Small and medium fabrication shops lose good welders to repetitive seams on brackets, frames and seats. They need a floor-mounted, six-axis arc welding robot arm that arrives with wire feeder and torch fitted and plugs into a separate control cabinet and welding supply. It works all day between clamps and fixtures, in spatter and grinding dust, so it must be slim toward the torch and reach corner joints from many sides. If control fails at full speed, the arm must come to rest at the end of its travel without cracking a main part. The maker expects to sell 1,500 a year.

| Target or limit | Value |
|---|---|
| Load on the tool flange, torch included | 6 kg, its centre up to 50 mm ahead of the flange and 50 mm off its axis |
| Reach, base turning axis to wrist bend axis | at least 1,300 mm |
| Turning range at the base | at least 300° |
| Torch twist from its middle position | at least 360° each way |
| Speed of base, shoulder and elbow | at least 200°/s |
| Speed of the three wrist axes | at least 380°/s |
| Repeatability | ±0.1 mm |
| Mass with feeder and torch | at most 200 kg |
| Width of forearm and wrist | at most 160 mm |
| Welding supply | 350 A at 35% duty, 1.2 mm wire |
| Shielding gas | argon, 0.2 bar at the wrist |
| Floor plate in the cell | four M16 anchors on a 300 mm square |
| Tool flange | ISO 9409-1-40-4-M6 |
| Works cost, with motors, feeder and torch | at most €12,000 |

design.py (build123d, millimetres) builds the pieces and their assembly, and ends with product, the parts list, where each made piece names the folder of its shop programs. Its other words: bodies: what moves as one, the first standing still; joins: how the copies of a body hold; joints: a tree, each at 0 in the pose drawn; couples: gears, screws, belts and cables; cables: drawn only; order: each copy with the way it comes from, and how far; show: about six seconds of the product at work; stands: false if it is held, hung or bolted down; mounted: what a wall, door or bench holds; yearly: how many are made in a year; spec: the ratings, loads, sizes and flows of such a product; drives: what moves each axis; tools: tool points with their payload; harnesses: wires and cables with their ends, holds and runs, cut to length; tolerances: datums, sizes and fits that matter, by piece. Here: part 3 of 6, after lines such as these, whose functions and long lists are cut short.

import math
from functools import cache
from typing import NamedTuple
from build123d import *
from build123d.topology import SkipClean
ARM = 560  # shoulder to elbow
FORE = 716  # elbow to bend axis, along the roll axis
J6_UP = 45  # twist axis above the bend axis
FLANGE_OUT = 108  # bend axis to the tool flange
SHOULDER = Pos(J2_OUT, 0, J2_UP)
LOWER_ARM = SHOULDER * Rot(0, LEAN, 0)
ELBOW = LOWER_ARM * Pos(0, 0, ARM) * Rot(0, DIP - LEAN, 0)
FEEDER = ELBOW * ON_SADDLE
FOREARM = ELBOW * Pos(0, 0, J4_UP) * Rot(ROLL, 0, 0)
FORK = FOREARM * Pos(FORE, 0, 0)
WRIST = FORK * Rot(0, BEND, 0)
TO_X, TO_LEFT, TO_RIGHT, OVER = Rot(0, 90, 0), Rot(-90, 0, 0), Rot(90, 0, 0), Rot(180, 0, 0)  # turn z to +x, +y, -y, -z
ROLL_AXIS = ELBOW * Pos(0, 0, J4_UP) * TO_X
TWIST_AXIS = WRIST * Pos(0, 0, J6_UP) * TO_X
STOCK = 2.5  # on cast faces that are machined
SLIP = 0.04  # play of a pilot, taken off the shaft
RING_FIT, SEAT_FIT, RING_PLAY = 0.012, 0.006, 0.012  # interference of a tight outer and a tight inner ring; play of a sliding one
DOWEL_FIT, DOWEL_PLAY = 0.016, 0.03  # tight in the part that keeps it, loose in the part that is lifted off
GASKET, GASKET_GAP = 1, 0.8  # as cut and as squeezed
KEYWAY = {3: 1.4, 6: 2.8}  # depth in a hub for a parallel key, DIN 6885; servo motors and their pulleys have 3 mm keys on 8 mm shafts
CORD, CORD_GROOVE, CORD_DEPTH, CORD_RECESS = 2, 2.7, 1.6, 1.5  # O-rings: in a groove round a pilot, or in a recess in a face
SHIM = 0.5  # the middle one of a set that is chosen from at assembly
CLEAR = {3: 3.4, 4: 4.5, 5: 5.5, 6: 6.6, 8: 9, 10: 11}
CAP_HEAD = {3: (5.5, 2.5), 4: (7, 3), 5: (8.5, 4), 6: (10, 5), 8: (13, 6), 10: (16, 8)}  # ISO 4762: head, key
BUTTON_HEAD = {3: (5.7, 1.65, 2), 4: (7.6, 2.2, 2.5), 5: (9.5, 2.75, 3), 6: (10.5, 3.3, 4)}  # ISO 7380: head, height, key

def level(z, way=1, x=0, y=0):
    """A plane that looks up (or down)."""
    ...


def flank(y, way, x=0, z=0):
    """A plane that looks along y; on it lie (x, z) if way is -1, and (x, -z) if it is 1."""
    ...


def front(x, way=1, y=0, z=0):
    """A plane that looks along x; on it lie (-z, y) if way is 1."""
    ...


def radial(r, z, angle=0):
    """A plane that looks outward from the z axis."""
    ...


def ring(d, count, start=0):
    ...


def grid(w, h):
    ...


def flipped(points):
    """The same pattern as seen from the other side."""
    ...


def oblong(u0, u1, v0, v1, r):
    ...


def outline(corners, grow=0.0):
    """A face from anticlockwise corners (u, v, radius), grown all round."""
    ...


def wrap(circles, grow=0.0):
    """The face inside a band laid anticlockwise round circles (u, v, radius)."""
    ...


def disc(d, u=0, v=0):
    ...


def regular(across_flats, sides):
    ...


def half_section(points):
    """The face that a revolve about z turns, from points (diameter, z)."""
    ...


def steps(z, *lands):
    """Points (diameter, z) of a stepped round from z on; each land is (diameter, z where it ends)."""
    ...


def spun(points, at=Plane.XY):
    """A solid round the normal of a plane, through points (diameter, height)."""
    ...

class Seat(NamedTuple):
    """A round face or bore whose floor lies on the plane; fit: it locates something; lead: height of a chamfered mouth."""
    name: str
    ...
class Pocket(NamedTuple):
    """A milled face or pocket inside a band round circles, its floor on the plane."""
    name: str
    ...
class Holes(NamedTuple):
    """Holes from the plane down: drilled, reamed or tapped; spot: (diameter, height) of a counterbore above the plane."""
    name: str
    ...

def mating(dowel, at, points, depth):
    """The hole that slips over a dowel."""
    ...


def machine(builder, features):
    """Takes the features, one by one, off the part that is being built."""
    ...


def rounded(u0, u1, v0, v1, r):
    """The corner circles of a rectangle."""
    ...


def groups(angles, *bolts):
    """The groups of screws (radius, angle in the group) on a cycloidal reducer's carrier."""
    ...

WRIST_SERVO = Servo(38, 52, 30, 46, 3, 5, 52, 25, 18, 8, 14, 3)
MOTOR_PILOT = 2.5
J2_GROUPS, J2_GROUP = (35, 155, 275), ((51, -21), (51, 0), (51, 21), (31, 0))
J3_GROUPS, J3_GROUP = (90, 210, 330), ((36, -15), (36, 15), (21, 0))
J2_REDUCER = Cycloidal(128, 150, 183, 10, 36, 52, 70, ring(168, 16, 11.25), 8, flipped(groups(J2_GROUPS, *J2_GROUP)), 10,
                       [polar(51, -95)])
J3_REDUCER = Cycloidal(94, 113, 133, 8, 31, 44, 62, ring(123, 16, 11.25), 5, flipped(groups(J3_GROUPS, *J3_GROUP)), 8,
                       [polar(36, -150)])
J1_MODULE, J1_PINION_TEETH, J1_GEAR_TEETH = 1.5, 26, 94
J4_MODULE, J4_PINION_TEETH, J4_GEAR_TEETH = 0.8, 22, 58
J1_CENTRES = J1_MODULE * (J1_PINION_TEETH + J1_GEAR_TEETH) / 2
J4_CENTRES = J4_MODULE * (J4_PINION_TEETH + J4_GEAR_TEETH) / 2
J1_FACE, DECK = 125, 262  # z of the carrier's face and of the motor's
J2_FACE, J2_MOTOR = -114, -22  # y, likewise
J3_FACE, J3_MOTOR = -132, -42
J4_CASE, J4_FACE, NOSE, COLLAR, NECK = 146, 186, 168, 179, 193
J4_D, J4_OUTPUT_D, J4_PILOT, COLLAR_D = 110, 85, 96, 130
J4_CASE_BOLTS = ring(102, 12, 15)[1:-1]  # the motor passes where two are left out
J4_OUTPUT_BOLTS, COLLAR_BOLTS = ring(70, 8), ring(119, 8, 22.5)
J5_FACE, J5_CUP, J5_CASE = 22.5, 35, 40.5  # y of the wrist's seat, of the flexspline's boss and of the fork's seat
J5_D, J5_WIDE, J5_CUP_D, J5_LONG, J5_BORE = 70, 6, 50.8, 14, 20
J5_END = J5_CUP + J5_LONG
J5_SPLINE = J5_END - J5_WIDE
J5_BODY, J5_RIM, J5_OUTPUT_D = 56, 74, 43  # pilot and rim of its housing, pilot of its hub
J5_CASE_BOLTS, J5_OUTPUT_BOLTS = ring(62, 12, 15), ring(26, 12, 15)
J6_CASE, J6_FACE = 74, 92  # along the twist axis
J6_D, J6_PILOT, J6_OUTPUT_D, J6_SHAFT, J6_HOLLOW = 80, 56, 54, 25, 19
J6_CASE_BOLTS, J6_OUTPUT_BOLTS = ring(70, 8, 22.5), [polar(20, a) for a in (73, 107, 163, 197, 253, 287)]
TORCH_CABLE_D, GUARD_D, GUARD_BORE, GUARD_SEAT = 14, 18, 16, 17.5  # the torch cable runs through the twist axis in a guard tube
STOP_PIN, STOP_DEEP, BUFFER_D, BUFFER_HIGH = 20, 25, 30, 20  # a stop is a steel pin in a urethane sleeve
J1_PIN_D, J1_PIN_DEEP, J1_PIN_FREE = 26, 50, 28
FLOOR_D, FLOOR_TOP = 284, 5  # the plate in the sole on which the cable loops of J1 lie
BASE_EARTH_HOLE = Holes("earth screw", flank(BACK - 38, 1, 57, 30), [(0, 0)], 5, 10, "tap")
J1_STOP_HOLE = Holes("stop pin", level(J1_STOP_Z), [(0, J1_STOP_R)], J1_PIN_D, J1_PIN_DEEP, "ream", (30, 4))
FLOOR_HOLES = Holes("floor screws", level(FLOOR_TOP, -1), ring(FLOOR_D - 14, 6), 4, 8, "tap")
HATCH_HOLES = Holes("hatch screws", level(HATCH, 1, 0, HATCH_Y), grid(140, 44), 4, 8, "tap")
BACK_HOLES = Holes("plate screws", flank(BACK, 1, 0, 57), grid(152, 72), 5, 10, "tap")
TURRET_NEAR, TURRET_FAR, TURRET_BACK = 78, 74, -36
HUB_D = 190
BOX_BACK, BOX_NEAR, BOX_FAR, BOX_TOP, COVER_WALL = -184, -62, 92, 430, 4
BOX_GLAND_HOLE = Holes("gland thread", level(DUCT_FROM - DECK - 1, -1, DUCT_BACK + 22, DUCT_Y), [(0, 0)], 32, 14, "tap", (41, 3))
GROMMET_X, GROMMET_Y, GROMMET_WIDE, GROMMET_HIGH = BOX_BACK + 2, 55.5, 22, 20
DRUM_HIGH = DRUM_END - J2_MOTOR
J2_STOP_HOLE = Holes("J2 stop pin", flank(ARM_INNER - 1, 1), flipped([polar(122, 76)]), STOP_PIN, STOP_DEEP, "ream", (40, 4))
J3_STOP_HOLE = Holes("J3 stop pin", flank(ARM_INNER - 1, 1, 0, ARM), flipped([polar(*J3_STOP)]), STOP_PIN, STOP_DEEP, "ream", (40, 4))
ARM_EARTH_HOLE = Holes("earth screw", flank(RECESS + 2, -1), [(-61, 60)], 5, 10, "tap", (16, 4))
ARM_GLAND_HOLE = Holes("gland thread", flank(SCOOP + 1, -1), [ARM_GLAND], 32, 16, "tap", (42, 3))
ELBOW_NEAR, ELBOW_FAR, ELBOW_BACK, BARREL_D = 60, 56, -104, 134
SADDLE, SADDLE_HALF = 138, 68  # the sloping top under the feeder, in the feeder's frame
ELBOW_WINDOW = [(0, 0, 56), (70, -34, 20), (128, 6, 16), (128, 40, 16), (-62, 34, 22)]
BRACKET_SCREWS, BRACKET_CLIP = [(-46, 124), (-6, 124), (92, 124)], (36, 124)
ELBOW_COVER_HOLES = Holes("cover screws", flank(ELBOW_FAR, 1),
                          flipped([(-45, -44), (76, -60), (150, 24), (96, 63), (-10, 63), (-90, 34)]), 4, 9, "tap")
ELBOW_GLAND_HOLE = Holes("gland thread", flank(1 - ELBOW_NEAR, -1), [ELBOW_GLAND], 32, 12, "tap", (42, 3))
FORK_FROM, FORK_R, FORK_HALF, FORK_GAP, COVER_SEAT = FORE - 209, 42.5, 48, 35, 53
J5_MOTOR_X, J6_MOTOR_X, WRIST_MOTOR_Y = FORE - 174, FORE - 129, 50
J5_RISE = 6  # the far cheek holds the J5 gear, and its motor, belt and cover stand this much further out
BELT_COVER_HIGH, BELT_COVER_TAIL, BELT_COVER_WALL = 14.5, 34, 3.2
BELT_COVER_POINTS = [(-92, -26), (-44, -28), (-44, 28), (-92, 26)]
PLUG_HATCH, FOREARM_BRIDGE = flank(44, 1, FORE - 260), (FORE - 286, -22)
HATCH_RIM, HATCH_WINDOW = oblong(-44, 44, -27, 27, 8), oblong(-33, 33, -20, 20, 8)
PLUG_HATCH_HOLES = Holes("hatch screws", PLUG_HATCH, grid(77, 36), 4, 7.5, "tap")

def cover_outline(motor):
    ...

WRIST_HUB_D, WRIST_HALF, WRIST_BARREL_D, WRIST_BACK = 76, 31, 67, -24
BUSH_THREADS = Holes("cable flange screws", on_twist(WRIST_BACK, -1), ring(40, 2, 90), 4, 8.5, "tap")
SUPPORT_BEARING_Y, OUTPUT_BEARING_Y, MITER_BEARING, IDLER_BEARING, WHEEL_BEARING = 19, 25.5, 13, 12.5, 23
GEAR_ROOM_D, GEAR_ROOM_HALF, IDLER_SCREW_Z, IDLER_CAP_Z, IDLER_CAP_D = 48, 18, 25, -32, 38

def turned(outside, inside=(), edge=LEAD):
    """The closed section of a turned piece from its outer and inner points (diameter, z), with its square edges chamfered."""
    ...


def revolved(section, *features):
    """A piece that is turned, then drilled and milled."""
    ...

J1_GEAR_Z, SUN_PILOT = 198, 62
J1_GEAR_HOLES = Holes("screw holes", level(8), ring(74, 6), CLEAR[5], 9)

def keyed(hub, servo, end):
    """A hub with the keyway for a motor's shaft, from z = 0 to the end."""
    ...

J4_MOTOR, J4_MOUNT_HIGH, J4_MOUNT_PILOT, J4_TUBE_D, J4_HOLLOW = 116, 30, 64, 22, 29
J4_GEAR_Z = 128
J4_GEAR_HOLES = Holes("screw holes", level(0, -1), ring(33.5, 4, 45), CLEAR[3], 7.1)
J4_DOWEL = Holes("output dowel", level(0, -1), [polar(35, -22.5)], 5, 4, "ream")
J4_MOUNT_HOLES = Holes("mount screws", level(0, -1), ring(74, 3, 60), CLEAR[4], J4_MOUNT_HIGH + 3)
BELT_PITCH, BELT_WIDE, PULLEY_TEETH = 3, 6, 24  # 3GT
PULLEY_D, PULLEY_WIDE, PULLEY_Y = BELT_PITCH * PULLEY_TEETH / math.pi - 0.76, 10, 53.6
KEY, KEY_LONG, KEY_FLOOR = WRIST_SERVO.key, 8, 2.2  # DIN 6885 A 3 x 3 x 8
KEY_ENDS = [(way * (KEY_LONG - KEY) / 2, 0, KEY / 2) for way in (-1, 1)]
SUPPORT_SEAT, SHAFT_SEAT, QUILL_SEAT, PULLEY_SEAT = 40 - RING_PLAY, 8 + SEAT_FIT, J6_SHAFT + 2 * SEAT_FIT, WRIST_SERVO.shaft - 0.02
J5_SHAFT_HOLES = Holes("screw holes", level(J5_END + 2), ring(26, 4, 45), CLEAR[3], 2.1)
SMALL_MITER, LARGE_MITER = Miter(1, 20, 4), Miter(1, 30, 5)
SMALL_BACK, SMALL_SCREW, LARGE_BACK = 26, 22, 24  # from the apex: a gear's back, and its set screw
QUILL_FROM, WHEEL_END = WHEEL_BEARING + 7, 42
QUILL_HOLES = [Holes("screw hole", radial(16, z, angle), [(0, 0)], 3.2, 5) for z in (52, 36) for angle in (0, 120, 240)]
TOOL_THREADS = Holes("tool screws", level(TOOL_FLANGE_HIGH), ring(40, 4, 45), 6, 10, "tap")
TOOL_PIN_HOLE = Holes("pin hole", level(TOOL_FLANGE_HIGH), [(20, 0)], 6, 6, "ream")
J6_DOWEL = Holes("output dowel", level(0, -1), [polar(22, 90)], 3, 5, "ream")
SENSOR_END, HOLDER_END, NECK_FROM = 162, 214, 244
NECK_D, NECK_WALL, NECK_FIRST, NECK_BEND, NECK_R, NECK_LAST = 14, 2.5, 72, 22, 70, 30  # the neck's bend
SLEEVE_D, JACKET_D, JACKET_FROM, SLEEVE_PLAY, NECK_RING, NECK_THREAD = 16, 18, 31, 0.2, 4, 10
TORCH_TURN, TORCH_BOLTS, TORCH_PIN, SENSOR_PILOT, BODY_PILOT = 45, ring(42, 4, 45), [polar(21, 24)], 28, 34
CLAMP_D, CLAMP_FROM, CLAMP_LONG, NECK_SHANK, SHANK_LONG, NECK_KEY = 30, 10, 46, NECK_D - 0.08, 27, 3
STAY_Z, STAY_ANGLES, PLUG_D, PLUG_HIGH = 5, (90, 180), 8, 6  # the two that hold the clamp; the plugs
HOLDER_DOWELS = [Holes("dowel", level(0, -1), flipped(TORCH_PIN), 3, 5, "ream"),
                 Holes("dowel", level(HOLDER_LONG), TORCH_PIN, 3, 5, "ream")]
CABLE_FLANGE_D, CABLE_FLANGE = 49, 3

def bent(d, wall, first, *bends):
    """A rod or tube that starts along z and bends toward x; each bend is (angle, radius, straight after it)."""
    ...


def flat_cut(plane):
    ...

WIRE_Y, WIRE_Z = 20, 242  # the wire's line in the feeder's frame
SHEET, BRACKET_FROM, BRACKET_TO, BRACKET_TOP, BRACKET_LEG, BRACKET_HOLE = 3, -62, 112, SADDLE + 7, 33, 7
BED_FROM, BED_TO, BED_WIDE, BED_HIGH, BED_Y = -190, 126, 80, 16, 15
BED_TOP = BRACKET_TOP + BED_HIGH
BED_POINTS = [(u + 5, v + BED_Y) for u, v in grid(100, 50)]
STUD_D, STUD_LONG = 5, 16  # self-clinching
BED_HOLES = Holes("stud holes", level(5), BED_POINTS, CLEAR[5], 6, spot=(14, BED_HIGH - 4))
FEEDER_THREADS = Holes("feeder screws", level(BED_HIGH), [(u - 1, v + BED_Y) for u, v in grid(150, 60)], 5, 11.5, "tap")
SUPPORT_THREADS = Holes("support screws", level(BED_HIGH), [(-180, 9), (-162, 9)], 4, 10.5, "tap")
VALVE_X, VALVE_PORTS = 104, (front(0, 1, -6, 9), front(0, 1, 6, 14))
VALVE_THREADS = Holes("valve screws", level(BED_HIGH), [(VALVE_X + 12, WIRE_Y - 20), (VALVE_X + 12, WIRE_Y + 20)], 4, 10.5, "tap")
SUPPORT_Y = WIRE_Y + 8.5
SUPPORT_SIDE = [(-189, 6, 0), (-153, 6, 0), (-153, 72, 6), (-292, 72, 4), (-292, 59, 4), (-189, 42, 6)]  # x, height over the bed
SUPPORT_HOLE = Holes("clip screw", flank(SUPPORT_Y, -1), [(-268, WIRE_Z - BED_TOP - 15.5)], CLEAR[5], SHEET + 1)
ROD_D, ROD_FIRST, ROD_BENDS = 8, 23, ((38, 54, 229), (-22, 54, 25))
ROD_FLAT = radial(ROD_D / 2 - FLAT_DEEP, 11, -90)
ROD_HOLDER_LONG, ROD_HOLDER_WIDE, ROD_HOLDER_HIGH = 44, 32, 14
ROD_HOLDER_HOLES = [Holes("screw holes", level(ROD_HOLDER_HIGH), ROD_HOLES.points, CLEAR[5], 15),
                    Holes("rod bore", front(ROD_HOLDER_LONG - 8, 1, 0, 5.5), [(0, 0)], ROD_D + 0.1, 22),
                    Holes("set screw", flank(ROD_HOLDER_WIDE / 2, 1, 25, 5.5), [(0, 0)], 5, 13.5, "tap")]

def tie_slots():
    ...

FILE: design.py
def make_feeder_bracket():
    """A channel over the elbow's saddle; z = 0 is its top."""
    outer = SADDLE_HALF + SHEET
    with BuildPart() as bracket:
        section = outline([(outer, -BRACKET_LEG, 0), (outer, 0, 2 * SHEET), (-outer, 0, 2 * SHEET), (-outer, -BRACKET_LEG, 0),
                           (-SADDLE_HALF, -BRACKET_LEG, 0), (-SADDLE_HALF, -SHEET, SHEET), (SADDLE_HALF, -SHEET, SHEET),
                           (SADDLE_HALF, -BRACKET_LEG, 0)])
        extrude(Plane.YZ.offset(BRACKET_FROM) * section, BRACKET_TO - BRACKET_FROM)
        with BuildSketch(Plane.XZ):
            with Locations(*[(x, z - BRACKET_TOP) for x, z in BRACKET_SCREWS]):
                Circle(BRACKET_HOLE / 2)
        extrude(amount=outer, both=True, mode=Mode.SUBTRACT)
        extrude(Plane.XZ * disc(CLEAR[5], BRACKET_CLIP[0], BRACKET_CLIP[1] - BRACKET_TOP), outer, mode=Mode.SUBTRACT)
        extrude(tie_slots(), -SHEET, mode=Mode.SUBTRACT)
        with BuildSketch():
            with Locations(*BED_POINTS):
                Circle(STUD_D / 2)
        extrude(amount=-SHEET, mode=Mode.SUBTRACT)
    return bracket.part


def make_feeder_bed():
    """Insulates the live feeder from the arm."""
    with BuildPart() as bed:
        with BuildSketch():
            with Locations(((BED_FROM + BED_TO) / 2, BED_Y)):
                Rectangle(BED_TO - BED_FROM, BED_WIDE)
        extrude(amount=BED_HIGH)
        machine(bed, [BED_HOLES, FEEDER_THREADS, SUPPORT_THREADS, VALVE_THREADS])
    return bed.part


def make_conduit_support():
    with BuildPart() as support:
        extrude(Plane.XZ.offset(-SUPPORT_Y) * outline(SUPPORT_SIDE), -SHEET)
        foot = outline([(0, 0, 0), (SUPPORT_Y + SHEET, 0, 2 * SHEET), (SUPPORT_Y + SHEET, 7, 0), (SUPPORT_Y, 7, 0),
                        (SUPPORT_Y, SHEET, SHEET), (0, SHEET, 0)])
        extrude(Plane.YZ.offset(SUPPORT_SIDE[0][0]) * foot, SUPPORT_SIDE[1][0] - SUPPORT_SIDE[0][0])
        with BuildSketch():
            with Locations(*SUPPORT_THREADS.points):
                Circle(CLEAR[4] / 2)
        extrude(amount=SHEET, mode=Mode.SUBTRACT)
        machine(support, [SUPPORT_HOLE])
    return support.part


def make_rod_holder():
    with BuildPart() as holder:
        with BuildSketch(Plane.YZ.offset(-8)):
            Rectangle(ROD_HOLDER_WIDE, ROD_HOLDER_HIGH, align=(Align.CENTER, Align.MIN))
        extrude(amount=ROD_HOLDER_LONG)
        machine(holder, ROD_HOLDER_HOLES)
    return holder.part


def make_support_rod():
    with BuildPart() as rod:
        add(bent(ROD_D, 0, ROD_FIRST, *ROD_BENDS))
        add(flat_cut(ROD_FLAT), mode=Mode.SUBTRACT)
    return rod.part


# ---------------------------------------------------------------- plates, gaskets and the encoder board
BACK_PLATE, LID, BOARD = 5, 2, 1.6
# on the connector plate
POWER_AT, SIGNAL_AT, WELD_AT, GAS_AT, EARTH_AT = (22, -8), (-52, -20), (-52, 14), (-14, 26), (24, 27)
PLATE_RIM, LID_RIM = oblong(-84, 84, -46, 46, 6), oblong(-78, 78, -31, 31, 5)
POWER_THREADS = Holes("power socket screws", level(BACK_PLATE, 1, *POWER_AT), grid(103, 32), 4, BACK_PLATE + 1, "tap")
EARTH_THREAD = Holes("earth screw", level(0, -1), flipped([EARTH_AT]), 5, BACK_PLATE + 1, "tap")
BACK_PLATE_THREADS = [POWER_THREADS, EARTH_THREAD,
                      Holes("round sockets", level(BACK_PLATE), [SIGNAL_AT, WELD_AT], 20, BACK_PLATE + 1, "tap"),
                      Holes("gas inlet", level(BACK_PLATE), [GAS_AT], 12, BACK_PLATE + 1, "tap")]
BOARD_LONG, BOARD_WIDE, BOARD_POINTS, BOARD_STANDOFF, CELL_AT = 116, 50, grid(108, 42), 8, (6, -13)
NAME_PLATE_AT = Pos(-125, BOX_NEAR, DECK - STOCK) * Rot(89, 0, 0) * Pos(0, 126, 0)


def make_connector_plate():
    with BuildPart() as plate:
        with BuildSketch():
            add(outline(PLATE_RIM))
            with Locations(*BACK_HOLES.points):
                Circle(CLEAR[5] / 2, mode=Mode.SUBTRACT)
            with Locations(POWER_AT):
                RectangleRounded(86, 35, 3, mode=Mode.SUBTRACT)  # cut-out of a size 16B housing
        extrude(amount=BACK_PLATE)
        machine(plate, BACK_PLATE_THREADS)
    return plate.part


def make_battery_lid():
    with BuildPart() as lid:
        with BuildSketch():
            add(outline(LID_RIM))
            with Locations(*HATCH_HOLES.points):
                Circle(CLEAR[4] / 2, mode=Mode.SUBTRACT)
            with Locations(*BOARD_POINTS):
                Circle(2.1, mode=Mode.SUBTRACT)
        extrude(amount=LID)
    return lid.part


def sheet_piece(rim, thickness, points, screw, window=None):
    """A flat piece with its screw holes."""
    with BuildPart() as piece:
        with BuildSketch():
            add(rim)
            if window:
                add(window, mode=Mode.SUBTRACT)
            with Locations(*points):
                Circle(CLEAR[screw] / 2, mode=Mode.SUBTRACT)
        extrude(amount=thickness)
    return piece.part


def make_plug_hatch():
    return sheet_piece(outline(HATCH_RIM), LID, PLUG_HATCH_HOLES.points, 4)


def make_base_floor():
    """The hole in its middle is the drain."""
    return sheet_piece(disc(FLOOR_D), LID, FLOOR_HOLES.points, 4, disc(6))


def make_j5_shim():
    return sheet_piece(disc(J5_RIM), SHIM, J5_CASE_BOLTS, 3, disc(J5_BODY + 0.4))


# Hard steel plates spread the preload of the reducers' output screws over the cast aluminium
LOAD_PLATE = 3


def make_j2_load_plate():
    points = groups([0], *J2_GROUP)
    return sheet_piece(wrap([(*p, 9.6) for p in points]), LOAD_PLATE, points, J2_REDUCER.carrier_screw)


def make_j3_load_plate():
    points = groups([0], *J3_GROUP)
    return sheet_piece(wrap([(*p, 8.1) for p in points]), LOAD_PLATE, points, J3_REDUCER.carrier_screw)


# Gaskets
def make_plate_gasket():
    return sheet_piece(outline(PLATE_RIM), GASKET, BACK_HOLES.points, 5, outline(oblong(-69, 69, -40, 40, 12)))


def make_lid_gasket():
    return sheet_piece(outline(LID_RIM), GASKET, HATCH_HOLES.points, 4, outline(oblong(-61, 61, -27, 27, 4)))


def make_hatch_gasket():
    return sheet_piece(outline(HATCH_RIM), GASKET, PLUG_HATCH_HOLES.points, 4, outline(HATCH_WINDOW))


def make_elbow_gasket():
    return sheet_piece(wrap(flipped(ELBOW_WINDOW), 13), GASKET, ELBOW_COVER_HOLES.points, 4, wrap(flipped(ELBOW_WINDOW)))


def belt_gasket(motor):
    """A tab lies under each screw boss."""
    tabs = [outline(oblong(u - 6, u + 6, *sorted((v - math.copysign(6, v), 2 * v)), 4)) for u, v in BELT_COVER_POINTS]
    return sheet_piece(wrap(cover_outline(motor)), GASKET, BELT_COVER_POINTS, 4, wrap(cover_outline(motor), -BELT_COVER_WALL) - tabs)


def make_j5_cover_gasket():
    return belt_gasket(J5_MOTOR_X)


def make_j6_cover_gasket():
    return belt_gasket(J6_MOTOR_X)


def make_encoder_board():
    with BuildPart() as board:
        with BuildSketch():
            Rectangle(BOARD_LONG, BOARD_WIDE)
            with Locations(*BOARD_POINTS):
                Circle(1.6, mode=Mode.SUBTRACT)
            with Locations(CELL_AT), Locations((23.24, -6), (-23.24, 6)):  # fixing holes of an AA cell holder
                Circle(1.32, mode=Mode.SUBTRACT)
        extrude(amount=BOARD)
    return board.part


def make_rating_plate():
    with BuildPart() as plate:
        with BuildSketch():
            RectangleRounded(82, 46, 2)
        extrude(amount=0.8)
    return plate.part


# ---------------------------------------------------------------- bought: servo motors (z = 0 is the flange's face, the shaft points to +z)
RUN = 0.1  # play between the fixed and the moving parts of a bought unit


def plain(outside, inside=()):
    return turned(outside, inside, 0)


def socket_at(servo, kind):
    """Radius and height of the mouth of a motor's power or encoder socket; the small motors have outlets with leads there."""
    if kind == "power":
        return 0.375 * servo.frame + 6, -servo.stator - servo.brake / 2
    return max(0.31 * servo.frame + 4, 20), servo.encoder / 2 - servo.length + 2


def servo_stator(s):
    with BuildPart() as stator:
        with BuildSketch():
            Rectangle(s.frame, s.frame)
            Circle(s.corners / 2, mode=Mode.INTERSECT)
            with Locations(*s.bolts):
                Circle(CLEAR[s.screw] / 2, mode=Mode.SUBTRACT)
        extrude(amount=-s.flange)
        extrude(regular(s.frame - 1, 8), -s.stator)
        extrude(disc(s.pilot - SLIP), MOTOR_PILOT)
        add(spun(steps(-s.stator, (s.shaft + RUN, 6 - s.stator - RUN), (0.5 * s.frame + 1, RUN - s.flange),
                       (s.shaft + RUN, MOTOR_PILOT))), mode=Mode.SUBTRACT)
    return stator.part


def servo_rotor(s, centre_screw=0):
    with BuildPart() as rotor:
        revolve(half_section(plain(steps(8 - s.length, (s.shaft, 6 - s.stator), (0.5 * s.frame, -s.flange),
                                         (s.shaft - 0.02, s.reach)))), Axis.Z)
        half = 12 if s.plug else KEY_LONG / 2
        extrude(radial(0, s.reach - 1.35 * half) * wrap([(way * (half - s.key / 2), 0, s.key / 2 - 0.01) for way in (-1, 1)]),
                s.shaft / 2 + KEYWAY[s.key] - 0.2)
        if centre_screw:
            extrude(level(s.reach) * disc(centre_screw), -15, mode=Mode.SUBTRACT)
    return rotor.part


def servo_brake(s):
    mouth, z = socket_at(s, "power")
    wide, high, deep = s.plug or (4, 4, 0)
    with BuildPart() as brake:
        revolve(half_section(plain(steps(-s.stator - s.brake, (max(0.75 * s.frame, 32), -s.stator)),
                                   steps(-s.stator - s.brake, (s.shaft + RUN, -s.stator)))), Axis.Z)
        extrude(radial(mouth, z) * outline(oblong(-high / 2 - 2, high / 2 + 2, -wide / 2 - 2, wide / 2 + 2, 1)), -9)
        if s.plug:
            extrude(radial(mouth, z) * outline(oblong(-high / 2, high / 2, -wide / 2, wide / 2, 0)), -deep, mode=Mode.SUBTRACT)
    return brake.part


def servo_encoder(s):
    mouth, z = socket_at(s, "encoder")
    with BuildPart() as encoder:
        revolve(half_section(turned(steps(-s.length, (max(0.62 * s.frame, 31), s.encoder - s.length)), edge=1.5)), Axis.Z)
        extrude(level(7 - s.length) * disc(s.shaft + 1), s.encoder, mode=Mode.SUBTRACT)
        extrude(radial(mouth, z) * (outline(oblong(-4, 4, -9.5, 9.5, 1)) if s.plug else disc(8)), -7)
        if s.plug:
            extrude(radial(mouth + 1, z) * outline(oblong(-2.5, 2.5, -8.2, 8.2, 0)), -6, mode=Mode.SUBTRACT)
    return encoder.part


J1_DRIVE = Pos(-J1_CENTRES, 0, DECK) * OVER
J2_DRIVE = SHOULDER * Pos(0, J2_MOTOR, 0) * TO_RIGHT * Rot(0, 0, 180)
J3_DRIVE = ELBOW * Pos(0, J3_MOTOR, 0) * TO_RIGHT
J4_DRIVE = ROLL_AXIS * Pos(J4_CENTRES, 0, J4_MOTOR)
J5_DRIVE = FOREARM * Pos(J5_MOTOR_X, WRIST_MOTOR_Y + J5_RISE, 0) * TO_LEFT
J6_DRIVE = FOREARM * Pos(J6_MOTOR_X, -WRIST_MOTOR_Y, 0) * TO_RIGHT
J1_ROTOR, J4_ROTOR = J1_DRIVE * Rot(0, 0, 180 / J1_PINION_TEETH), J4_DRIVE * Rot(0, 0, 180 / J4_PINION_TEETH)
# turned so that their sockets are free
J1_STATOR, J5_STATOR, J6_STATOR = J1_DRIVE * Rot(0, 0, -90), J5_DRIVE * Rot(0, 0, -90), J6_DRIVE * Rot(0, 0, -90)

# ---------------------------------------------------------------- bought: reducers
J1_UNIT, J2_UNIT, J3_UNIT = Pos(0, 0, J1_FACE), Pos(0, J2_FACE, 0) * TO_LEFT, Pos(0, J3_FACE, 0) * TO_LEFT
UPPER_HUB = LOWER_ARM * Pos(0, 0, ARM)
J5_SIDE, J6_SIDE = FORK * TO_LEFT, FORK * TO_RIGHT
J5_BELT_SIDE = J5_SIDE * Pos(0, 0, J5_RISE)
QUILL_AXIS = TWIST_AXIS * Rot(0, 0, 180 / LARGE_MITER.count)
LOWER_APEX, UPPER_APEX = WRIST * OVER, WRIST * Pos(0, 0, J6_UP) * OVER
J2_INPUT, J3_INPUT = (35, 52, 16, 84, 6), (30, 42, 14, 80, 5)  # input gears: hub and its end, stem and its end, centre screw


def cycloidal_case(r):
    """Pin ring and outer races; z = 0 is the carrier's face."""
    groove = r.flange_to + 5
    outside = steps(r.body_from, (r.body, r.flange_from), (r.flange, r.flange_to), (r.body - SLIP, groove - CORD_GROOVE / 2),
                    (r.body - 2 * CORD_DEPTH, groove + CORD_GROOVE / 2), (r.body - SLIP, r.length))
    inside = steps(r.body_from, (r.carrier + RUN, 22 - RUN), (r.carrier + 8 + RUN, 48 + RUN), (r.carrier + RUN, r.length))
    return revolved(turned(outside, inside, 0.3),
                    Holes("", level(r.flange_to), r.case_bolts, CLEAR[r.case_screw], r.flange_to - r.flange_from))


def carrier_threads(r):
    return Holes("", level(0, -1), flipped(r.carrier_bolts), r.carrier_screw, 2 * r.carrier_screw, "tap")


def cycloidal_carrier(r, bore):
    """Output shaft with its cranks and discs."""
    with BuildPart() as carrier:
        revolve(half_section(turned(steps(0, (r.carrier - SLIP, 22), (r.carrier + 8, 48), (r.carrier, r.length - 1)),
                                    steps(0, *bore[:-1], (bore[-1], r.length - 1)))), Axis.Z)
        machine(carrier, [carrier_threads(r), Holes("", level(0, -1), flipped(r.dowel), r.carrier_screw + DOWEL_PLAY, 13)])
    return carrier.part


SUN_THREADS = Holes("", level(J1_GEAR_Z - J1_FACE), J1_GEAR_HOLES.points, 5, 9, "tap")


def make_j1_sun():
    top = J1_GEAR_Z - J1_FACE
    return revolved(turned(steps(38, (90, 46), (84, top), (SUN_PILOT - SLIP, top + 5)), steps(38, (56, top + 5))), SUN_THREADS)


def input_gear(servo, hub, hub_end, stem, end, screw):
    section = turned(steps(5, (hub, hub_end), (stem, end)), steps(5, (servo.shaft, servo.reach), (CLEAR[screw], end)))
    return keyed(revolved(section), servo, servo.reach - 1)


J4_FLANGE_THICK, J6_FLANGE_THICK = 16, 14
J4_MOUNT_THREADS = Holes("", level(J4_CASE, -1), J4_MOUNT_HOLES.points, 4, 11, "tap")
J4_OUTPUT_THREADS = Holes("", level(J4_FACE), J4_OUTPUT_BOLTS, 5, 10, "tap")
J4_INPUT_THREADS = Holes("", level(J4_GEAR_Z + 7, -1), J4_GEAR_HOLES.points, 3, 6, "tap")
J5_OUTPUT_HOLES = Holes("", level(J5_CUP + 3), J5_OUTPUT_BOLTS, CLEAR[3], 4)
J6_OUTPUT_THREADS = Holes("", level(J6_FACE), J6_OUTPUT_BOLTS, 3, 8, "tap")
J5_INPUT_THREADS = Holes("", level(J5_END), J5_SHAFT_HOLES.points, 3, J5_WIDE, "tap")
QUILL_THREADS = [Holes("", hole.at.offset(-3.5), hole.points, 3, 3.5, "tap") for hole in QUILL_HOLES]
J6_INPUT_THREADS, WHEEL_THREADS = QUILL_THREADS[:3], QUILL_THREADS[3:]
MITER_HUB = 15

SMALL_THREAD, LARGE_THREAD = (Holes("", radial(MITER_HUB / 2, z, 180), [(0, 0)], 4, 4.5, "tap")
                              for z in (SMALL_SCREW, J6_UP - IDLER_SCREW_Z))


def make_j4_reducer_case():
    top = J4_CASE + J4_FLANGE_THICK
    section = turned(steps(J4_CASE - 5, (J4_MOUNT_PILOT - SLIP, J4_CASE), (J4_D - SLIP, top), (93, NOSE)),
                     steps(J4_CASE - 5, (38 + RUN, 150 - RUN), (60 + RUN, 160 - RUN), (88 + RUN, 165 + RUN), (82 + RUN, NOSE)),
                     0.3)
    return revolved(section, Holes("", level(top), J4_CASE_BOLTS, CLEAR[4], J4_FLANGE_THICK), J4_MOUNT_THREADS)


def make_j4_reducer_output():
    return revolved(turned(steps(160, (88, 165), (82, 172), (J4_OUTPUT_D - SLIP, J4_FACE)), steps(160, (38 + RUN, J4_FACE)), 0.3),
                    J4_OUTPUT_THREADS, mating(J4_DOWEL, level(J4_FACE), flipped(J4_DOWEL.points), 5))


def make_j4_wave_generator():
    return revolved(plain(steps(J4_GEAR_Z + 7, (38, 150), (60, 159.8), (38, J4_FACE - 2)),
                          steps(J4_GEAR_Z + 7, (J4_HOLLOW, J4_FACE - 2))), J4_INPUT_THREADS)


def make_j5_reducer_case():
    """The circular spline."""
    return revolved(turned(steps(J5_SPLINE, (J5_D - SLIP, J5_END)), steps(J5_SPLINE, (J5_CUP_D + RUN, J5_END)), 0.3),
                    Holes("", level(J5_END), J5_CASE_BOLTS, CLEAR[3], J5_WIDE))


def make_j5_reducer_output():
    """The flexspline: a thin cup with a boss in its floor."""
    return revolved([(J5_BORE, J5_CUP), *steps(J5_CUP, (J5_CUP_D, J5_END)), *steps(J5_END, (J5_CUP_D - 1.2, J5_CUP + 0.6)),
                     *steps(J5_CUP + 0.6, (32, J5_CUP + 3)), (J5_BORE, J5_CUP + 3)], J5_OUTPUT_HOLES)


def make_j5_wave_generator():
    return revolved(turned(steps(J5_SPLINE, (J5_CUP_D - 1.2 - RUN, J5_END)), steps(J5_SPLINE, (J5_BORE, J5_END)), 0.3),
                    J5_INPUT_THREADS)


def miter_gear(teeth, bore, hub, threads, phase=0):
    with BuildPart() as gear:
        revolve(half_section(teeth.section(bore, *hub)), Axis.Z)
        machine(gear, threads)
        add(teeth.gaps(phase), mode=Mode.SUBTRACT)
    return gear.part


def small_miter(phase):
    """Its hub carries a 6802."""
    hub = (17.5, MITER_BEARING), (MITER_HUB + SEAT_FIT, SMALL_BACK)
    return miter_gear(SMALL_MITER, WRIST_SERVO.shaft, hub, [SMALL_THREAD], phase)


def make_j6_upper_idler_gear():
    return miter_gear(LARGE_MITER, WRIST_SERVO.shaft, [(MITER_HUB, LARGE_BACK)], [LARGE_THREAD])


def make_j6_miter_wheel():
    return miter_gear(LARGE_MITER, J6_HOLLOW, [(27.5, WHEEL_BEARING), (QUILL_SEAT, QUILL_FROM), (J6_SHAFT - 0.02, WHEEL_END)],
                      WHEEL_THREADS)


J6_CASE_SCREWS = Holes("", level(J6_CASE + 10), J6_CASE_BOLTS, CLEAR[3], 10, spot=(6, 7))
J6_RING, J6_RING_Z = J6_PILOT - 2 * CORD_DEPTH, J6_CASE - 4


def make_j6_reducer_case():
    top = J6_CASE + J6_FLANGE_THICK
    section = turned(steps(J6_CASE - 8, (J6_PILOT - SLIP, J6_RING_Z - CORD_GROOVE / 2), (J6_RING, J6_RING_Z + CORD_GROOVE / 2),
                           (J6_PILOT - SLIP, J6_CASE), (J6_D, top)),
                     steps(J6_CASE - 8, (44 + RUN, 80 - RUN), (58 + RUN, 85 + RUN), (J6_OUTPUT_D + RUN, top)), 0.3)
    return revolved(section, J6_CASE_SCREWS)


def make_j6_reducer_output():
    return revolved(turned(steps(80, (58, 85), (J6_OUTPUT_D - SLIP, J6_FACE)), steps(80, (29, J6_FACE)), 0.3),
                    J6_OUTPUT_THREADS, mating(J6_DOWEL, level(J6_FACE), flipped(J6_DOWEL.points), 6))


def make_j6_wave_generator():
    return revolved(turned(steps(46, (J6_SHAFT - 0.02, 71), (44, 79.5), (27, J6_FACE), (QUILL_SEAT, J6_FACE + 4)),
                           steps(46, (J6_HOLLOW, J6_FACE + 4)), 0.3), *J6_INPUT_THREADS)


# ---------------------------------------------------------------- bought: standard parts
@cache
def screw(standard, d, length):
    """z = 0 is the face under the head."""
    with BuildPart() as part:
        if standard == "ISO4026":
            top, key = 0, d / 2
            revolve(half_section(turned(steps(-length, (d, 0)), edge=0.3)), Axis.Z)
        elif standard == "ISO7380":
            head, top, key = BUTTON_HEAD[d]
            revolve(half_section(plain(steps(-length, (d, 0), (head, 0.2 * top))
                                       + [(0.82 * head, 0.65 * top), (0.5 * head, top)])), Axis.Z)
        else:
            (head, key), top = CAP_HEAD[d], d
            revolve(half_section(plain(steps(-length, (d, 0), (head, 0.9 * d)) + [(0.9 * head, d)])), Axis.Z)
        extrude(level(top) * regular(key, 6), -0.45 * d, mode=Mode.SUBTRACT)
    return part.part


def make_lock_nut():
    """ISO 7040 M5."""
    with BuildPart() as nut:
        extrude(regular(8, 6), 4.7)
        add(spun([(7.5, 4.7), (6.4, 6.2)]))
        extrude(disc(5), 6.2, mode=Mode.SUBTRACT)
    return nut.part


def bearing_ring(bore, outside, wide, outer, thin=True):
    """A thin bearing's row of balls is drawn as a ridge on the inner ring"""
    land, balls, play = bore + 0.32 * (outside - bore), bore + 0.7 * (outside - bore), RUN * outer
    row = [(land + play, 0.3 * wide - play / 2), (balls + play, 0.7 * wide + play / 2)] if thin else []
    race = steps(0, *row, (land + play, wide))
    return revolved(turned(steps(0, (outside, wide)), race, 0.2) if outer else plain(race, steps(0, (bore, wide))))


def lip_seal(shaft, outside, wide=8):
    lip, case = shaft + wide / 2, outside - wide / 2
    return revolved([(shaft, 0), (outside, 0), (outside, wide), (case, wide), (case, wide / 4), (lip, wide / 4), (lip, 0.75 * wide),
                     (shaft, 0.75 * wide)])


@cache
def washer(bore, outside, thick):
    return revolved(plain(steps(0, (outside, thick)), steps(0, (bore, thick))))


@cache
def dowel(d, length):
    return revolved(turned(steps(0, (d, length)), edge=0.1 * d))


@cache
def diamond_pin(d, length):
    """Its head is relieved along x, so that it clocks a part and leaves the centring to the pilot."""
    with BuildPart() as pin:
        revolve(half_section(turned(steps(0, (d + DOWEL_FIT, length / 2), (d, length)), edge=0.1 * d)), Axis.Z)
        with BuildSketch(level(length / 2)):
            Circle(d)
            Polygon((0.32 * d, 0), (0, 0.8 * d), (-0.32 * d, 0), (0, -0.8 * d), mode=Mode.SUBTRACT)
        extrude(amount=length, mode=Mode.SUBTRACT)
    return pin.part


def make_key():
    with BuildPart() as key:
        extrude(wrap(KEY_ENDS), KEY)
    return key.part


def o_ring(bore):
    with BuildPart() as part:
        Torus((bore + CORD) / 2, CORD / 2)
    return part.part


def belt_tooth(less=0):
    """3GT: 1.14 deep, with a tip of R0.85 and flanks that flare to 2.15 at the pulley's rim."""
    r = PULLEY_D / 2
    return outline([(r + 0.5, -1.31, 0), (r + 0.5, 1.31, 0), (r - 2.3, 0, 0.85)]).moved(Pos(less, 0))


PULLEY_THREAD = Holes("", radial(PULLEY_D / 2, PULLEY_WIDE / 2), [(0, 0)], 3, 6, "tap")  # over the key


def make_pulley():
    with BuildPart() as pulley:
        revolve(half_section(plain(steps(0, (26, 1.4), (PULLEY_D, PULLEY_WIDE - 1.4), (26, PULLEY_WIDE)),
                                   steps(0, (WRIST_SERVO.shaft, PULLEY_WIDE)))), Axis.Z)
        with BuildSketch(level(1.4)):
            add([belt_tooth().rotate(Axis.Z, 360 * k / PULLEY_TEETH) for k in range(PULLEY_TEETH)])
        extrude(amount=PULLEY_WIDE - 2.8, mode=Mode.SUBTRACT)
        machine(pulley, [PULLEY_THREAD])
    return keyed(pulley.part, WRIST_SERVO, PULLEY_WIDE)


def belt(centres):
    """Round two equal pulleys, one on the origin and one at -centres."""
    teeth = [(-x, angle) for x in range(BELT_PITCH, centres, BELT_PITCH) for angle in (90, -90)]
    teeth += [(x, start + 360 * k / PULLEY_TEETH) for x, start in ((0, -90), (-centres, 90)) for k in range(PULLEY_TEETH // 2 + 1)]
    with BuildPart() as part:
        with BuildSketch():
            with Locations((-centres / 2, 0)):
                SlotCenterToCenter(centres, PULLEY_D + 2.6)
                SlotCenterToCenter(centres, PULLEY_D, mode=Mode.SUBTRACT)
            add([Pos(x, 0) * Rot(0, 0, angle) * belt_tooth(0.05) for x, angle in teeth])
        extrude(amount=BELT_WIDE)
    return part.part


def spacer(length):
    """Hexagonal, with an M5 stud below and an M5 hole above."""
    with BuildPart() as part:
        extrude(regular(8, 6), length)
        extrude(disc(5), -8)
        extrude(level(length) * disc(5), -12, mode=Mode.SUBTRACT)
    return part.part


SOCKET_LONG, PLUG_LONG = 14, 40  # M12, IEC 61076-2-101
CLIP_BAND, CLIP_WIDE = 2, 14
BUNDLE_CLIP, CONDUIT_CLIP, CABLE_CLIP = 19, 24.5, 13


def clip_centre(bore):
    return bore / 2 + CLIP_BAND + 7, 0, bore / 2 + CLIP_BAND


@cache
def p_clip(bore):
    """Its screw hole is on the origin, its loop lies toward +x with the axis along y."""
    x, _, z = clip_centre(bore)
    with BuildPart() as clip:
        extrude(outline([(-7, -7, 6.9), (x, -7, 0), (x, 7, 0), (-7, 7, 6.9)]), CLIP_BAND - 0.1)
        with BuildSketch(Plane.XZ):
            with Locations((x, z)):
                Circle(z - 0.1)
                Circle(bore / 2, mode=Mode.SUBTRACT)
        extrude(amount=CLIP_WIDE / 2, both=True)
        extrude(disc(CLEAR[5]), CLIP_BAND, mode=Mode.SUBTRACT)
    return clip.part


def fitting(thread, thread_long, hexagon, body, long, bore):
    """A screw-in gland, socket or union; z = 0 is the face that seats."""
    with BuildPart() as part:
        revolve(half_section(turned(steps(-thread_long, (thread, 0), (body, long)))), Axis.Z)
        extrude(regular(hexagon, 6), 5)
        if bore:
            extrude(disc(bore), long + thread_long, both=True, mode=Mode.SUBTRACT)
    return part.part


def make_feeder_socket():
    with BuildPart() as socket:
        add(fitting(16, 8, 19, 15, SOCKET_LONG, 0))
        extrude(level(SOCKET_LONG) * disc(12), -9, mode=Mode.SUBTRACT)
    return socket.part


def make_feeder_plug():
    return revolved(plain(steps(-8, (12, 0), (15, 12), (14, 28)) + [(9, PLUG_LONG)]))


def make_buffer():
    return revolved(turned(steps(0, (BUFFER_D, BUFFER_HIGH)), steps(0, (STOP_PIN - 0.5, BUFFER_HIGH))))


SPONGE_WIDE, BOX_SPONGE, DRUM_SPONGE = 6, 8, 5  # strips, before they are squeezed


def make_box_seal():
    """Runs up, over and down the rear box's front; z = 0 is the middle of the gap."""
    rim = oblong(BOX_NEAR + 4, TURRET_FAR - 1.5, DECK - 30, BOX_TOP - 0.5, 8)
    with BuildPart() as seal:
        with BuildSketch():
            add(outline(rim))
            add(outline(rim, -SPONGE_WIDE), mode=Mode.SUBTRACT)
            split(bisect_by=flank(DECK - 2, 1))
        extrude(amount=BOX_SPONGE / 2, both=True)
    return seal.part


def make_drum_seal():
    """Lies round the notch of the J2 leads, between the drum and its cradle."""
    rim = oblong(-63, 30, 3, 45, 8)
    with BuildPart() as seal:
        extrude(front(-HUB_D / 2) * (outline(rim) - outline(rim, -SPONGE_WIDE)), 20, both=True)
        add(Pos(0, 0, STOCK) * washer(HUB_D - 3.5, HUB_D - 3.5 + 2 * DRUM_SPONGE, DRUM_HIGH), mode=Mode.INTERSECT)
    return seal.part


def make_box_grommet():
    with BuildPart() as grommet:
        for start, thick, lip in ((-5, 2.5, 2), (-2.5, 5, 0.3), (2.5, 2.5, 2)):
            with BuildSketch(Plane.YZ.offset(start)):
                Rectangle(GROMMET_WIDE + 2 * lip, GROMMET_HIGH + lip, align=(Align.CENTER, Align.MIN))
                with Locations((0, clip_centre(CABLE_CLIP)[2])):
                    Circle(CABLE_CLIP / 2 - 0.25, mode=Mode.SUBTRACT)
            extrude(amount=thick)
    return grommet.part


def make_eye_bolt():
    with BuildPart() as bolt:
        revolve(half_section(plain(steps(-17, (10, 0), (25, 3)) + [(15, 9)])), Axis.Z)
        with Locations(Pos(0, 0, 23) * Rot(90, 0, 0)):
            Torus(17, 4)
    return bolt.part


def make_power_socket():
    with BuildPart() as socket:
        with BuildSketch():
            RectangleRounded(113, 43, 4)
            with Locations(*POWER_THREADS.points):
                Circle(CLEAR[4] / 2, mode=Mode.SUBTRACT)
        extrude(amount=4)
        extrude(outline(oblong(-46, 46, -20, 20, 4)), 28)
        extrude(outline(oblong(-42, 42, -17, 17, 3)), -10)
        extrude(level(28) * outline(oblong(-43, 43, -17, 17, 3)), -12, mode=Mode.SUBTRACT)
    return socket.part


# ---------------------------------------------------------------- bought: welding equipment (feeder pieces in the feeder's frame)
FEED_MOTOR_AT, FEEDER_NEAR = (-10, 212), -25
INLET_END, FEEDER_BACK, FEEDER_FRONT, OUTLET_END, SLEEVE_END = -168, -68, 66, 88, 247
KNOBS, KNOB_Z, LUG_AT = (-62, 54), 292, (77, -42, 218)
# Along the twist axis: where the torch cable's straight end and its contacts begin, and where its power pin ends
CABLE_FROM, RINGS_FROM, PIN_END = WRIST_BACK - 11, SENSOR_END + 18, HOLDER_END + 6
GUIDE_AT, GUIDE_BORE = (9, -WIRE_Y), 18  # the cable's bore beside the rod's


def on_wire(x):
    return front(x, 1, WIRE_Y, WIRE_Z)


def on_feed_motor(y):
    return flank(y, -1, *FEED_MOTOR_AT)


FEED_MOTOR_THREADS = Holes("", on_feed_motor(FEEDER_NEAR), ring(66, 3, 30), 4, 11, "tap")
FEED_MOTOR_HOLES = Holes("", on_feed_motor(FEEDER_NEAR - 14), FEED_MOTOR_THREADS.points, 6.2, 15, spot=(11, 45))
STRAIGHTENER_THREAD = Holes("", flank(FEEDER_NEAR + 74, 1, FEEDER_BACK + 7, WIRE_Z), [(0, 0)], 5, 24, "tap")
BUSH_COLLAR = 2


def make_feeder_case():
    with BuildPart() as case:
        extrude(Plane.XZ.offset(-FEEDER_NEAR) * outline(oblong(FEEDER_BACK, FEEDER_FRONT, BED_TOP + 2, 278, 9)), -74)
        fillet(case.edges().filter_by(Plane.XZ), 4)
        extrude(level(BED_TOP) * outline(oblong(-84, 82, -23, 53, 6)), 6)
        for x in KNOBS:
            # spring sleeve of a pressure roll
            add(spun(steps(270, (15, 286), (10.5, KNOB_Z), (8, KNOB_Z + 10)), level(0, 1, x, WIRE_Y)))
        add(spun(steps(FEEDER_BACK, (12, FEEDER_BACK + 12), (3, FEEDER_FRONT - 12), (16, FEEDER_FRONT)), on_wire(0)),
            mode=Mode.SUBTRACT)
        machine(case, [Holes("", level(BED_TOP + 6), FEEDER_THREADS.points, CLEAR[5], 7), FEED_MOTOR_THREADS, STRAIGHTENER_THREAD])
    return case.part


def make_feeder_motor():
    with BuildPart() as motor:
        add(spun([(76, 9), (76, 20), (70, 24), (64, 24), (62, 52), (54, 57)], on_feed_motor(FEEDER_NEAR)))
        with BuildSketch(on_feed_motor(FEEDER_NEAR - 52)):
            with GridLocations(12, 0, 4, 1):
                Rectangle(5, 70)
        extrude(amount=6, mode=Mode.SUBTRACT)
        machine(motor, [FEED_MOTOR_HOLES])
    return motor.part


def make_feeder_insulator():
    with BuildPart() as part:
        add(spun([(86, 0), (86, 7), (82, 9)], on_feed_motor(FEEDER_NEAR)))
        machine(part, [FEED_MOTOR_HOLES])
    return part.part


def make_insulating_bush():
    """Keeps a screw of the live feeder off the motor"""
    return revolved(plain(steps(-9, (6, 0), (10, BUSH_COLLAR)), steps(-9, (4.2, BUSH_COLLAR))))


def make_wire_straightener():
    with BuildPart() as part:
        add(spun([(44, INLET_END), (52, -165), (52, -146), (48, -144), (48, -84), (52, -82), (52, -72), (44, FEEDER_BACK)],
                 front(0, 1, 2, 226)))
        add(spun(steps(INLET_END, (18, FEEDER_BACK), (12 - SLIP, FEEDER_BACK + 11)), on_wire(0)))
        add(spun(steps(INLET_END, (12, INLET_END + 12), (3, FEEDER_BACK + 11)), on_wire(0)), mode=Mode.SUBTRACT)
    return part.part


def make_pressure_knob():
    return revolved(plain([(12, 0), (17, 3), (18, 20), (12, 26)]), Seat("", level(14, -1), 8, 14))


def make_feeder_outlet():
    """Takes the torch cable's plug and the welding cable's lug."""
    with BuildPart() as outlet:
        extrude(on_wire(FEEDER_FRONT) * regular(28, 6), OUTLET_END - FEEDER_FRONT)
        extrude(Plane.YZ.offset(FEEDER_FRONT + 14) * outline([(LUG_AT[1] + 4, 210, 0), (LUG_AT[1] + 12, 210, 0),
                    (WIRE_Y - 6, 236, 0), (WIRE_Y - 6, 250, 0), (LUG_AT[1] + 4, 226, 0)]), 6)
        extrude(flank(LUG_AT[1], 1, LUG_AT[0], LUG_AT[2]) * outline(oblong(-10, 10, -10, 10, 3)), 14)
        extrude(flank(LUG_AT[1], 1, LUG_AT[0], LUG_AT[2]) * disc(8), 13, mode=Mode.SUBTRACT)
        extrude(on_wire(FEEDER_FRONT) * disc(16), -10)
        add(spun(steps(FEEDER_FRONT - 10, (3, OUTLET_END - 14), (16, OUTLET_END)), on_wire(0)), mode=Mode.SUBTRACT)
    return outlet.part


def make_torch_cable_plug():
    return revolved(plain(steps(-12, (16, 0), (24, 50)) + [(30, 54), (30, 110), (22, 142), (19, SLEEVE_END - OUTLET_END)]))


COUPLING_END, CONDUIT_NUT = -115, 16


def make_conduit_coupling():
    return revolved(plain(steps(COUPLING_END - 8, (12, COUPLING_END), (CABLE_CLIP, -88), (18, 0), (12, 10)),
                          steps(COUPLING_END - 8, (3, 10))))


def make_conduit_nut():
    """Holds the wire conduit's end in the coupling."""
    with BuildPart() as nut:
        revolve(half_section(turned([(13, -CONDUIT_NUT), *steps(-12, (16, 0))])), Axis.Z)
        extrude(regular(17, 6), -7)
        add(spun(steps(-CONDUIT_NUT, (10, -8), (12, 0))), mode=Mode.SUBTRACT)
    return nut.part


def make_gas_valve():
    with BuildPart() as valve:
        with BuildSketch():
            with Locations((3, 0)):
                RectangleRounded(32, 52, 4)
            with Locations(*[(u - VALVE_X, v - WIRE_Y) for u, v in VALVE_THREADS.points]):
                Circle(CLEAR[4] / 2, mode=Mode.SUBTRACT)
        extrude(amount=3)
        extrude(outline(oblong(-12, 12, -12, 12, 2)), 22)
        extrude(level(22) * outline(oblong(-17, 11, -14, 14, 5)), 28)
        for port in VALVE_PORTS:
            extrude(port * disc(11), 24)
    return valve.part


def make_cable_guide():
    """Its slit and clamp screw aren't drawn"""
    with BuildPart() as guide:
        extrude(wrap([(0, 0, 8), (*GUIDE_AT, 13)]), -22)
        extrude(disc(ROD_D), -22, mode=Mode.SUBTRACT)
        extrude(disc(GUIDE_BORE, *GUIDE_AT), -22, mode=Mode.SUBTRACT)
    return guide.part


CABLE_FLANGE_HOLES = Holes("", level(WRIST_BACK - CABLE_FLANGE, -1), BUSH_THREADS.points, CLEAR[4], CABLE_FLANGE)


def make_torch_cable_end():
    """The stranded torch cable's last length; it gives with the shock sensor. Its two control cores lie under its jacket
    and end in contact rings behind the power pin"""
    rings = [land for z in (0, 5, 10) for land in ((TORCH_CABLE_D, RINGS_FROM + z + 1), (TORCH_CABLE_D - 1, RINGS_FROM + z + 3))]
    outside = steps(CABLE_FROM, (22, WRIST_BACK - CABLE_FLANGE), (CABLE_FLANGE_D, WRIST_BACK), *rings, (NECK_D, PIN_END))
    return revolved(turned(outside, steps(CABLE_FROM, (5, PIN_END))), CABLE_FLANGE_HOLES)


def make_rotary_connector():
    """Turns on the power pin and the two rings; its contact bands, brushes and O-rings aren't drawn"""
    outside = steps(RINGS_FROM, (24, HOLDER_END + CLAMP_FROM), (NECK_SHANK, NECK_FROM), (NECK_D - 2 * NECK_WALL - 0.2, NECK_FROM + 12))
    return revolved(turned(outside, steps(RINGS_FROM, (NECK_D + RUN, PIN_END + RUN), (5, NECK_FROM + 12))))


SLEEVE_FROM = HOLDER_END + CLAMP_FROM + CLAMP_LONG - NECK_FROM


def neck_cover(bore, outside, start):
    """A hose over the neck, from so far along it up to the mica ring."""
    return bent(outside, (outside - bore - SLEEVE_PLAY) / 2, NECK_FIRST - start, (NECK_BEND, NECK_R, NECK_LAST - NECK_THREAD - NECK_RING))


def make_neck_sleeve():
    return neck_cover(NECK_D, SLEEVE_D, SLEEVE_FROM)


def make_neck_jacket():
    return neck_cover(SLEEVE_D, JACKET_D, JACKET_FROM)


def make_nozzle_insulator():
    """Its skirt covers the mica ring and the jacket's end."""
    return revolved(turned([(22, -21), *steps(-12, (25, -7), (22, 8))],
                           steps(-21, (JACKET_D + 0.3, -NECK_THREAD), (18, 4), (17, 6), (14, 8)), 0.3))


def make_torch_plug():
    return revolved(turned(steps(0, (PLUG_D + 0.4, PLUG_HIGH))), Seat("", level(PLUG_HIGH / 2), 3, PLUG_HIGH))


SENSOR_HIGH, SENSOR_SOCKET = SENSOR_END - FLANGE_OUT, 11.2
SENSOR_SCREWS = Holes("", level(8), TOOL_THREADS.points, CLEAR[6], 9, spot=(10.5, 60))
SENSOR_THREADS = Holes("", level(SENSOR_HIGH), ring(42, 4), 4, 11, "tap")


def make_shock_sensor():
    section = turned(steps(-4, (25 - SLIP, 0), (56, 14), (53, 18), (56, 32), (53, 36), (56, SENSOR_HIGH),
                           (SENSOR_PILOT - SLIP, SENSOR_HIGH + 3)),
                     [*steps(-4, (20, SENSOR_HIGH - 8)), *steps(SENSOR_HIGH - 2, (17, SENSOR_HIGH + 3))])
    sockets = [Seat("", radial(25, z, angle), 6, 5) for z in (8, 25) for angle in range(0, 360, 90)]  # of its setting screws
    return revolved(section, SENSOR_SCREWS, SENSOR_THREADS, mating(TOOL_PIN_HOLE, level(0, -1), TOOL_PIN_HOLE.points, 7),
                    mating(HOLDER_DOWELS[0], level(SENSOR_HIGH).rotated((0, 0, TORCH_TURN)), TORCH_PIN, 6), *sockets,
                    Pocket("", level(SENSOR_HIGH - 0.5, 1, SENSOR_SOCKET), rounded(-2.3, 2.3, -2.3, 2.3, 0.2), 4))


# ---------------------------------------------------------------- where the small pieces sit
def at(frame, holes, lift=0):
    return [frame * place for place in holes.places(lift)]


def on_points(frame, points, z, way=1):
    return [frame * Pos(u, v, z) * (Pos() if way > 0 else OVER) for u, v in points]


def motor_screws(frame, servo):
    return on_points(frame, servo.bolts, -servo.flange, -1)


FIXED = Pos()
REAR_BOX, DRUM = Pos(0, 0, DECK), SHOULDER * TO_LEFT * Pos(0, 0, J2_MOTOR)
ON_GASKET, UNDER_COVER = Pos(0, 0, GASKET_GAP), Pos(0, 0, -(GASKET + GASKET_GAP) / 2)
ELBOW_COVER, HATCH_COVER = ELBOW * TO_LEFT * Pos(0, 0, ELBOW_FAR) * ON_GASKET, FOREARM * PLUG_HATCH.location * ON_GASKET
J5_COVER, J6_COVER = (side * Pos(0, 0, COVER_SEAT) * ON_GASKET for side in (J5_BELT_SIDE, J6_SIDE))
BACK_FACE, LID_AT = BACK_HOLES.at.location * ON_GASKET, HATCH_HOLES.at.location * ON_GASKET
BOARD_AT = LID_AT * Pos(0, 0, LID - BOARD_STANDOFF) * OVER
J4_OUTPUT, J6_OUTPUT = FOREARM * TO_X * Pos(0, 0, J4_FACE), TWIST_AXIS * Pos(0, 0, J6_FACE)
EARTH_POINTS = at(BACK_FACE, EARTH_THREAD) + at(FIXED, BASE_EARTH_HOLE) + at(LOWER_ARM, ARM_EARTH_HOLE)
TERMINAL = FEEDER * Pos(LUG_AT) * TO_RIGHT
BRACKET, BED = FEEDER * Pos(0, 0, BRACKET_TOP), FEEDER * Pos(0, 0, BED_TOP)
PULLEYS = [frame * Pos(x - FORE, 0, PULLEY_Y) * Rot(0, 0, 180 * (x == FORE))  # their set screws look into the belt's loop
           for frame, x in ((J5_BELT_SIDE, J5_MOTOR_X), (J5_BELT_SIDE, FORE), (J6_SIDE, J6_MOTOR_X), (J6_SIDE, FORE))]
BUFFERS = at(FIXED, J1_STOP_HOLE, J1_PIN_FREE) + at(LOWER_ARM, J2_STOP_HOLE) + at(LOWER_ARM, J3_STOP_HOLE)
GLANDS = at(LOWER_ARM, ARM_GLAND_HOLE) + at(ELBOW, ELBOW_GLAND_HOLE) + at(REAR_BOX, BOX_GLAND_HOLE)
GROMMET = REAR_BOX * Pos(GROMMET_X, GROMMET_Y, 0)
J5_OUTPUT = WRIST * TO_LEFT
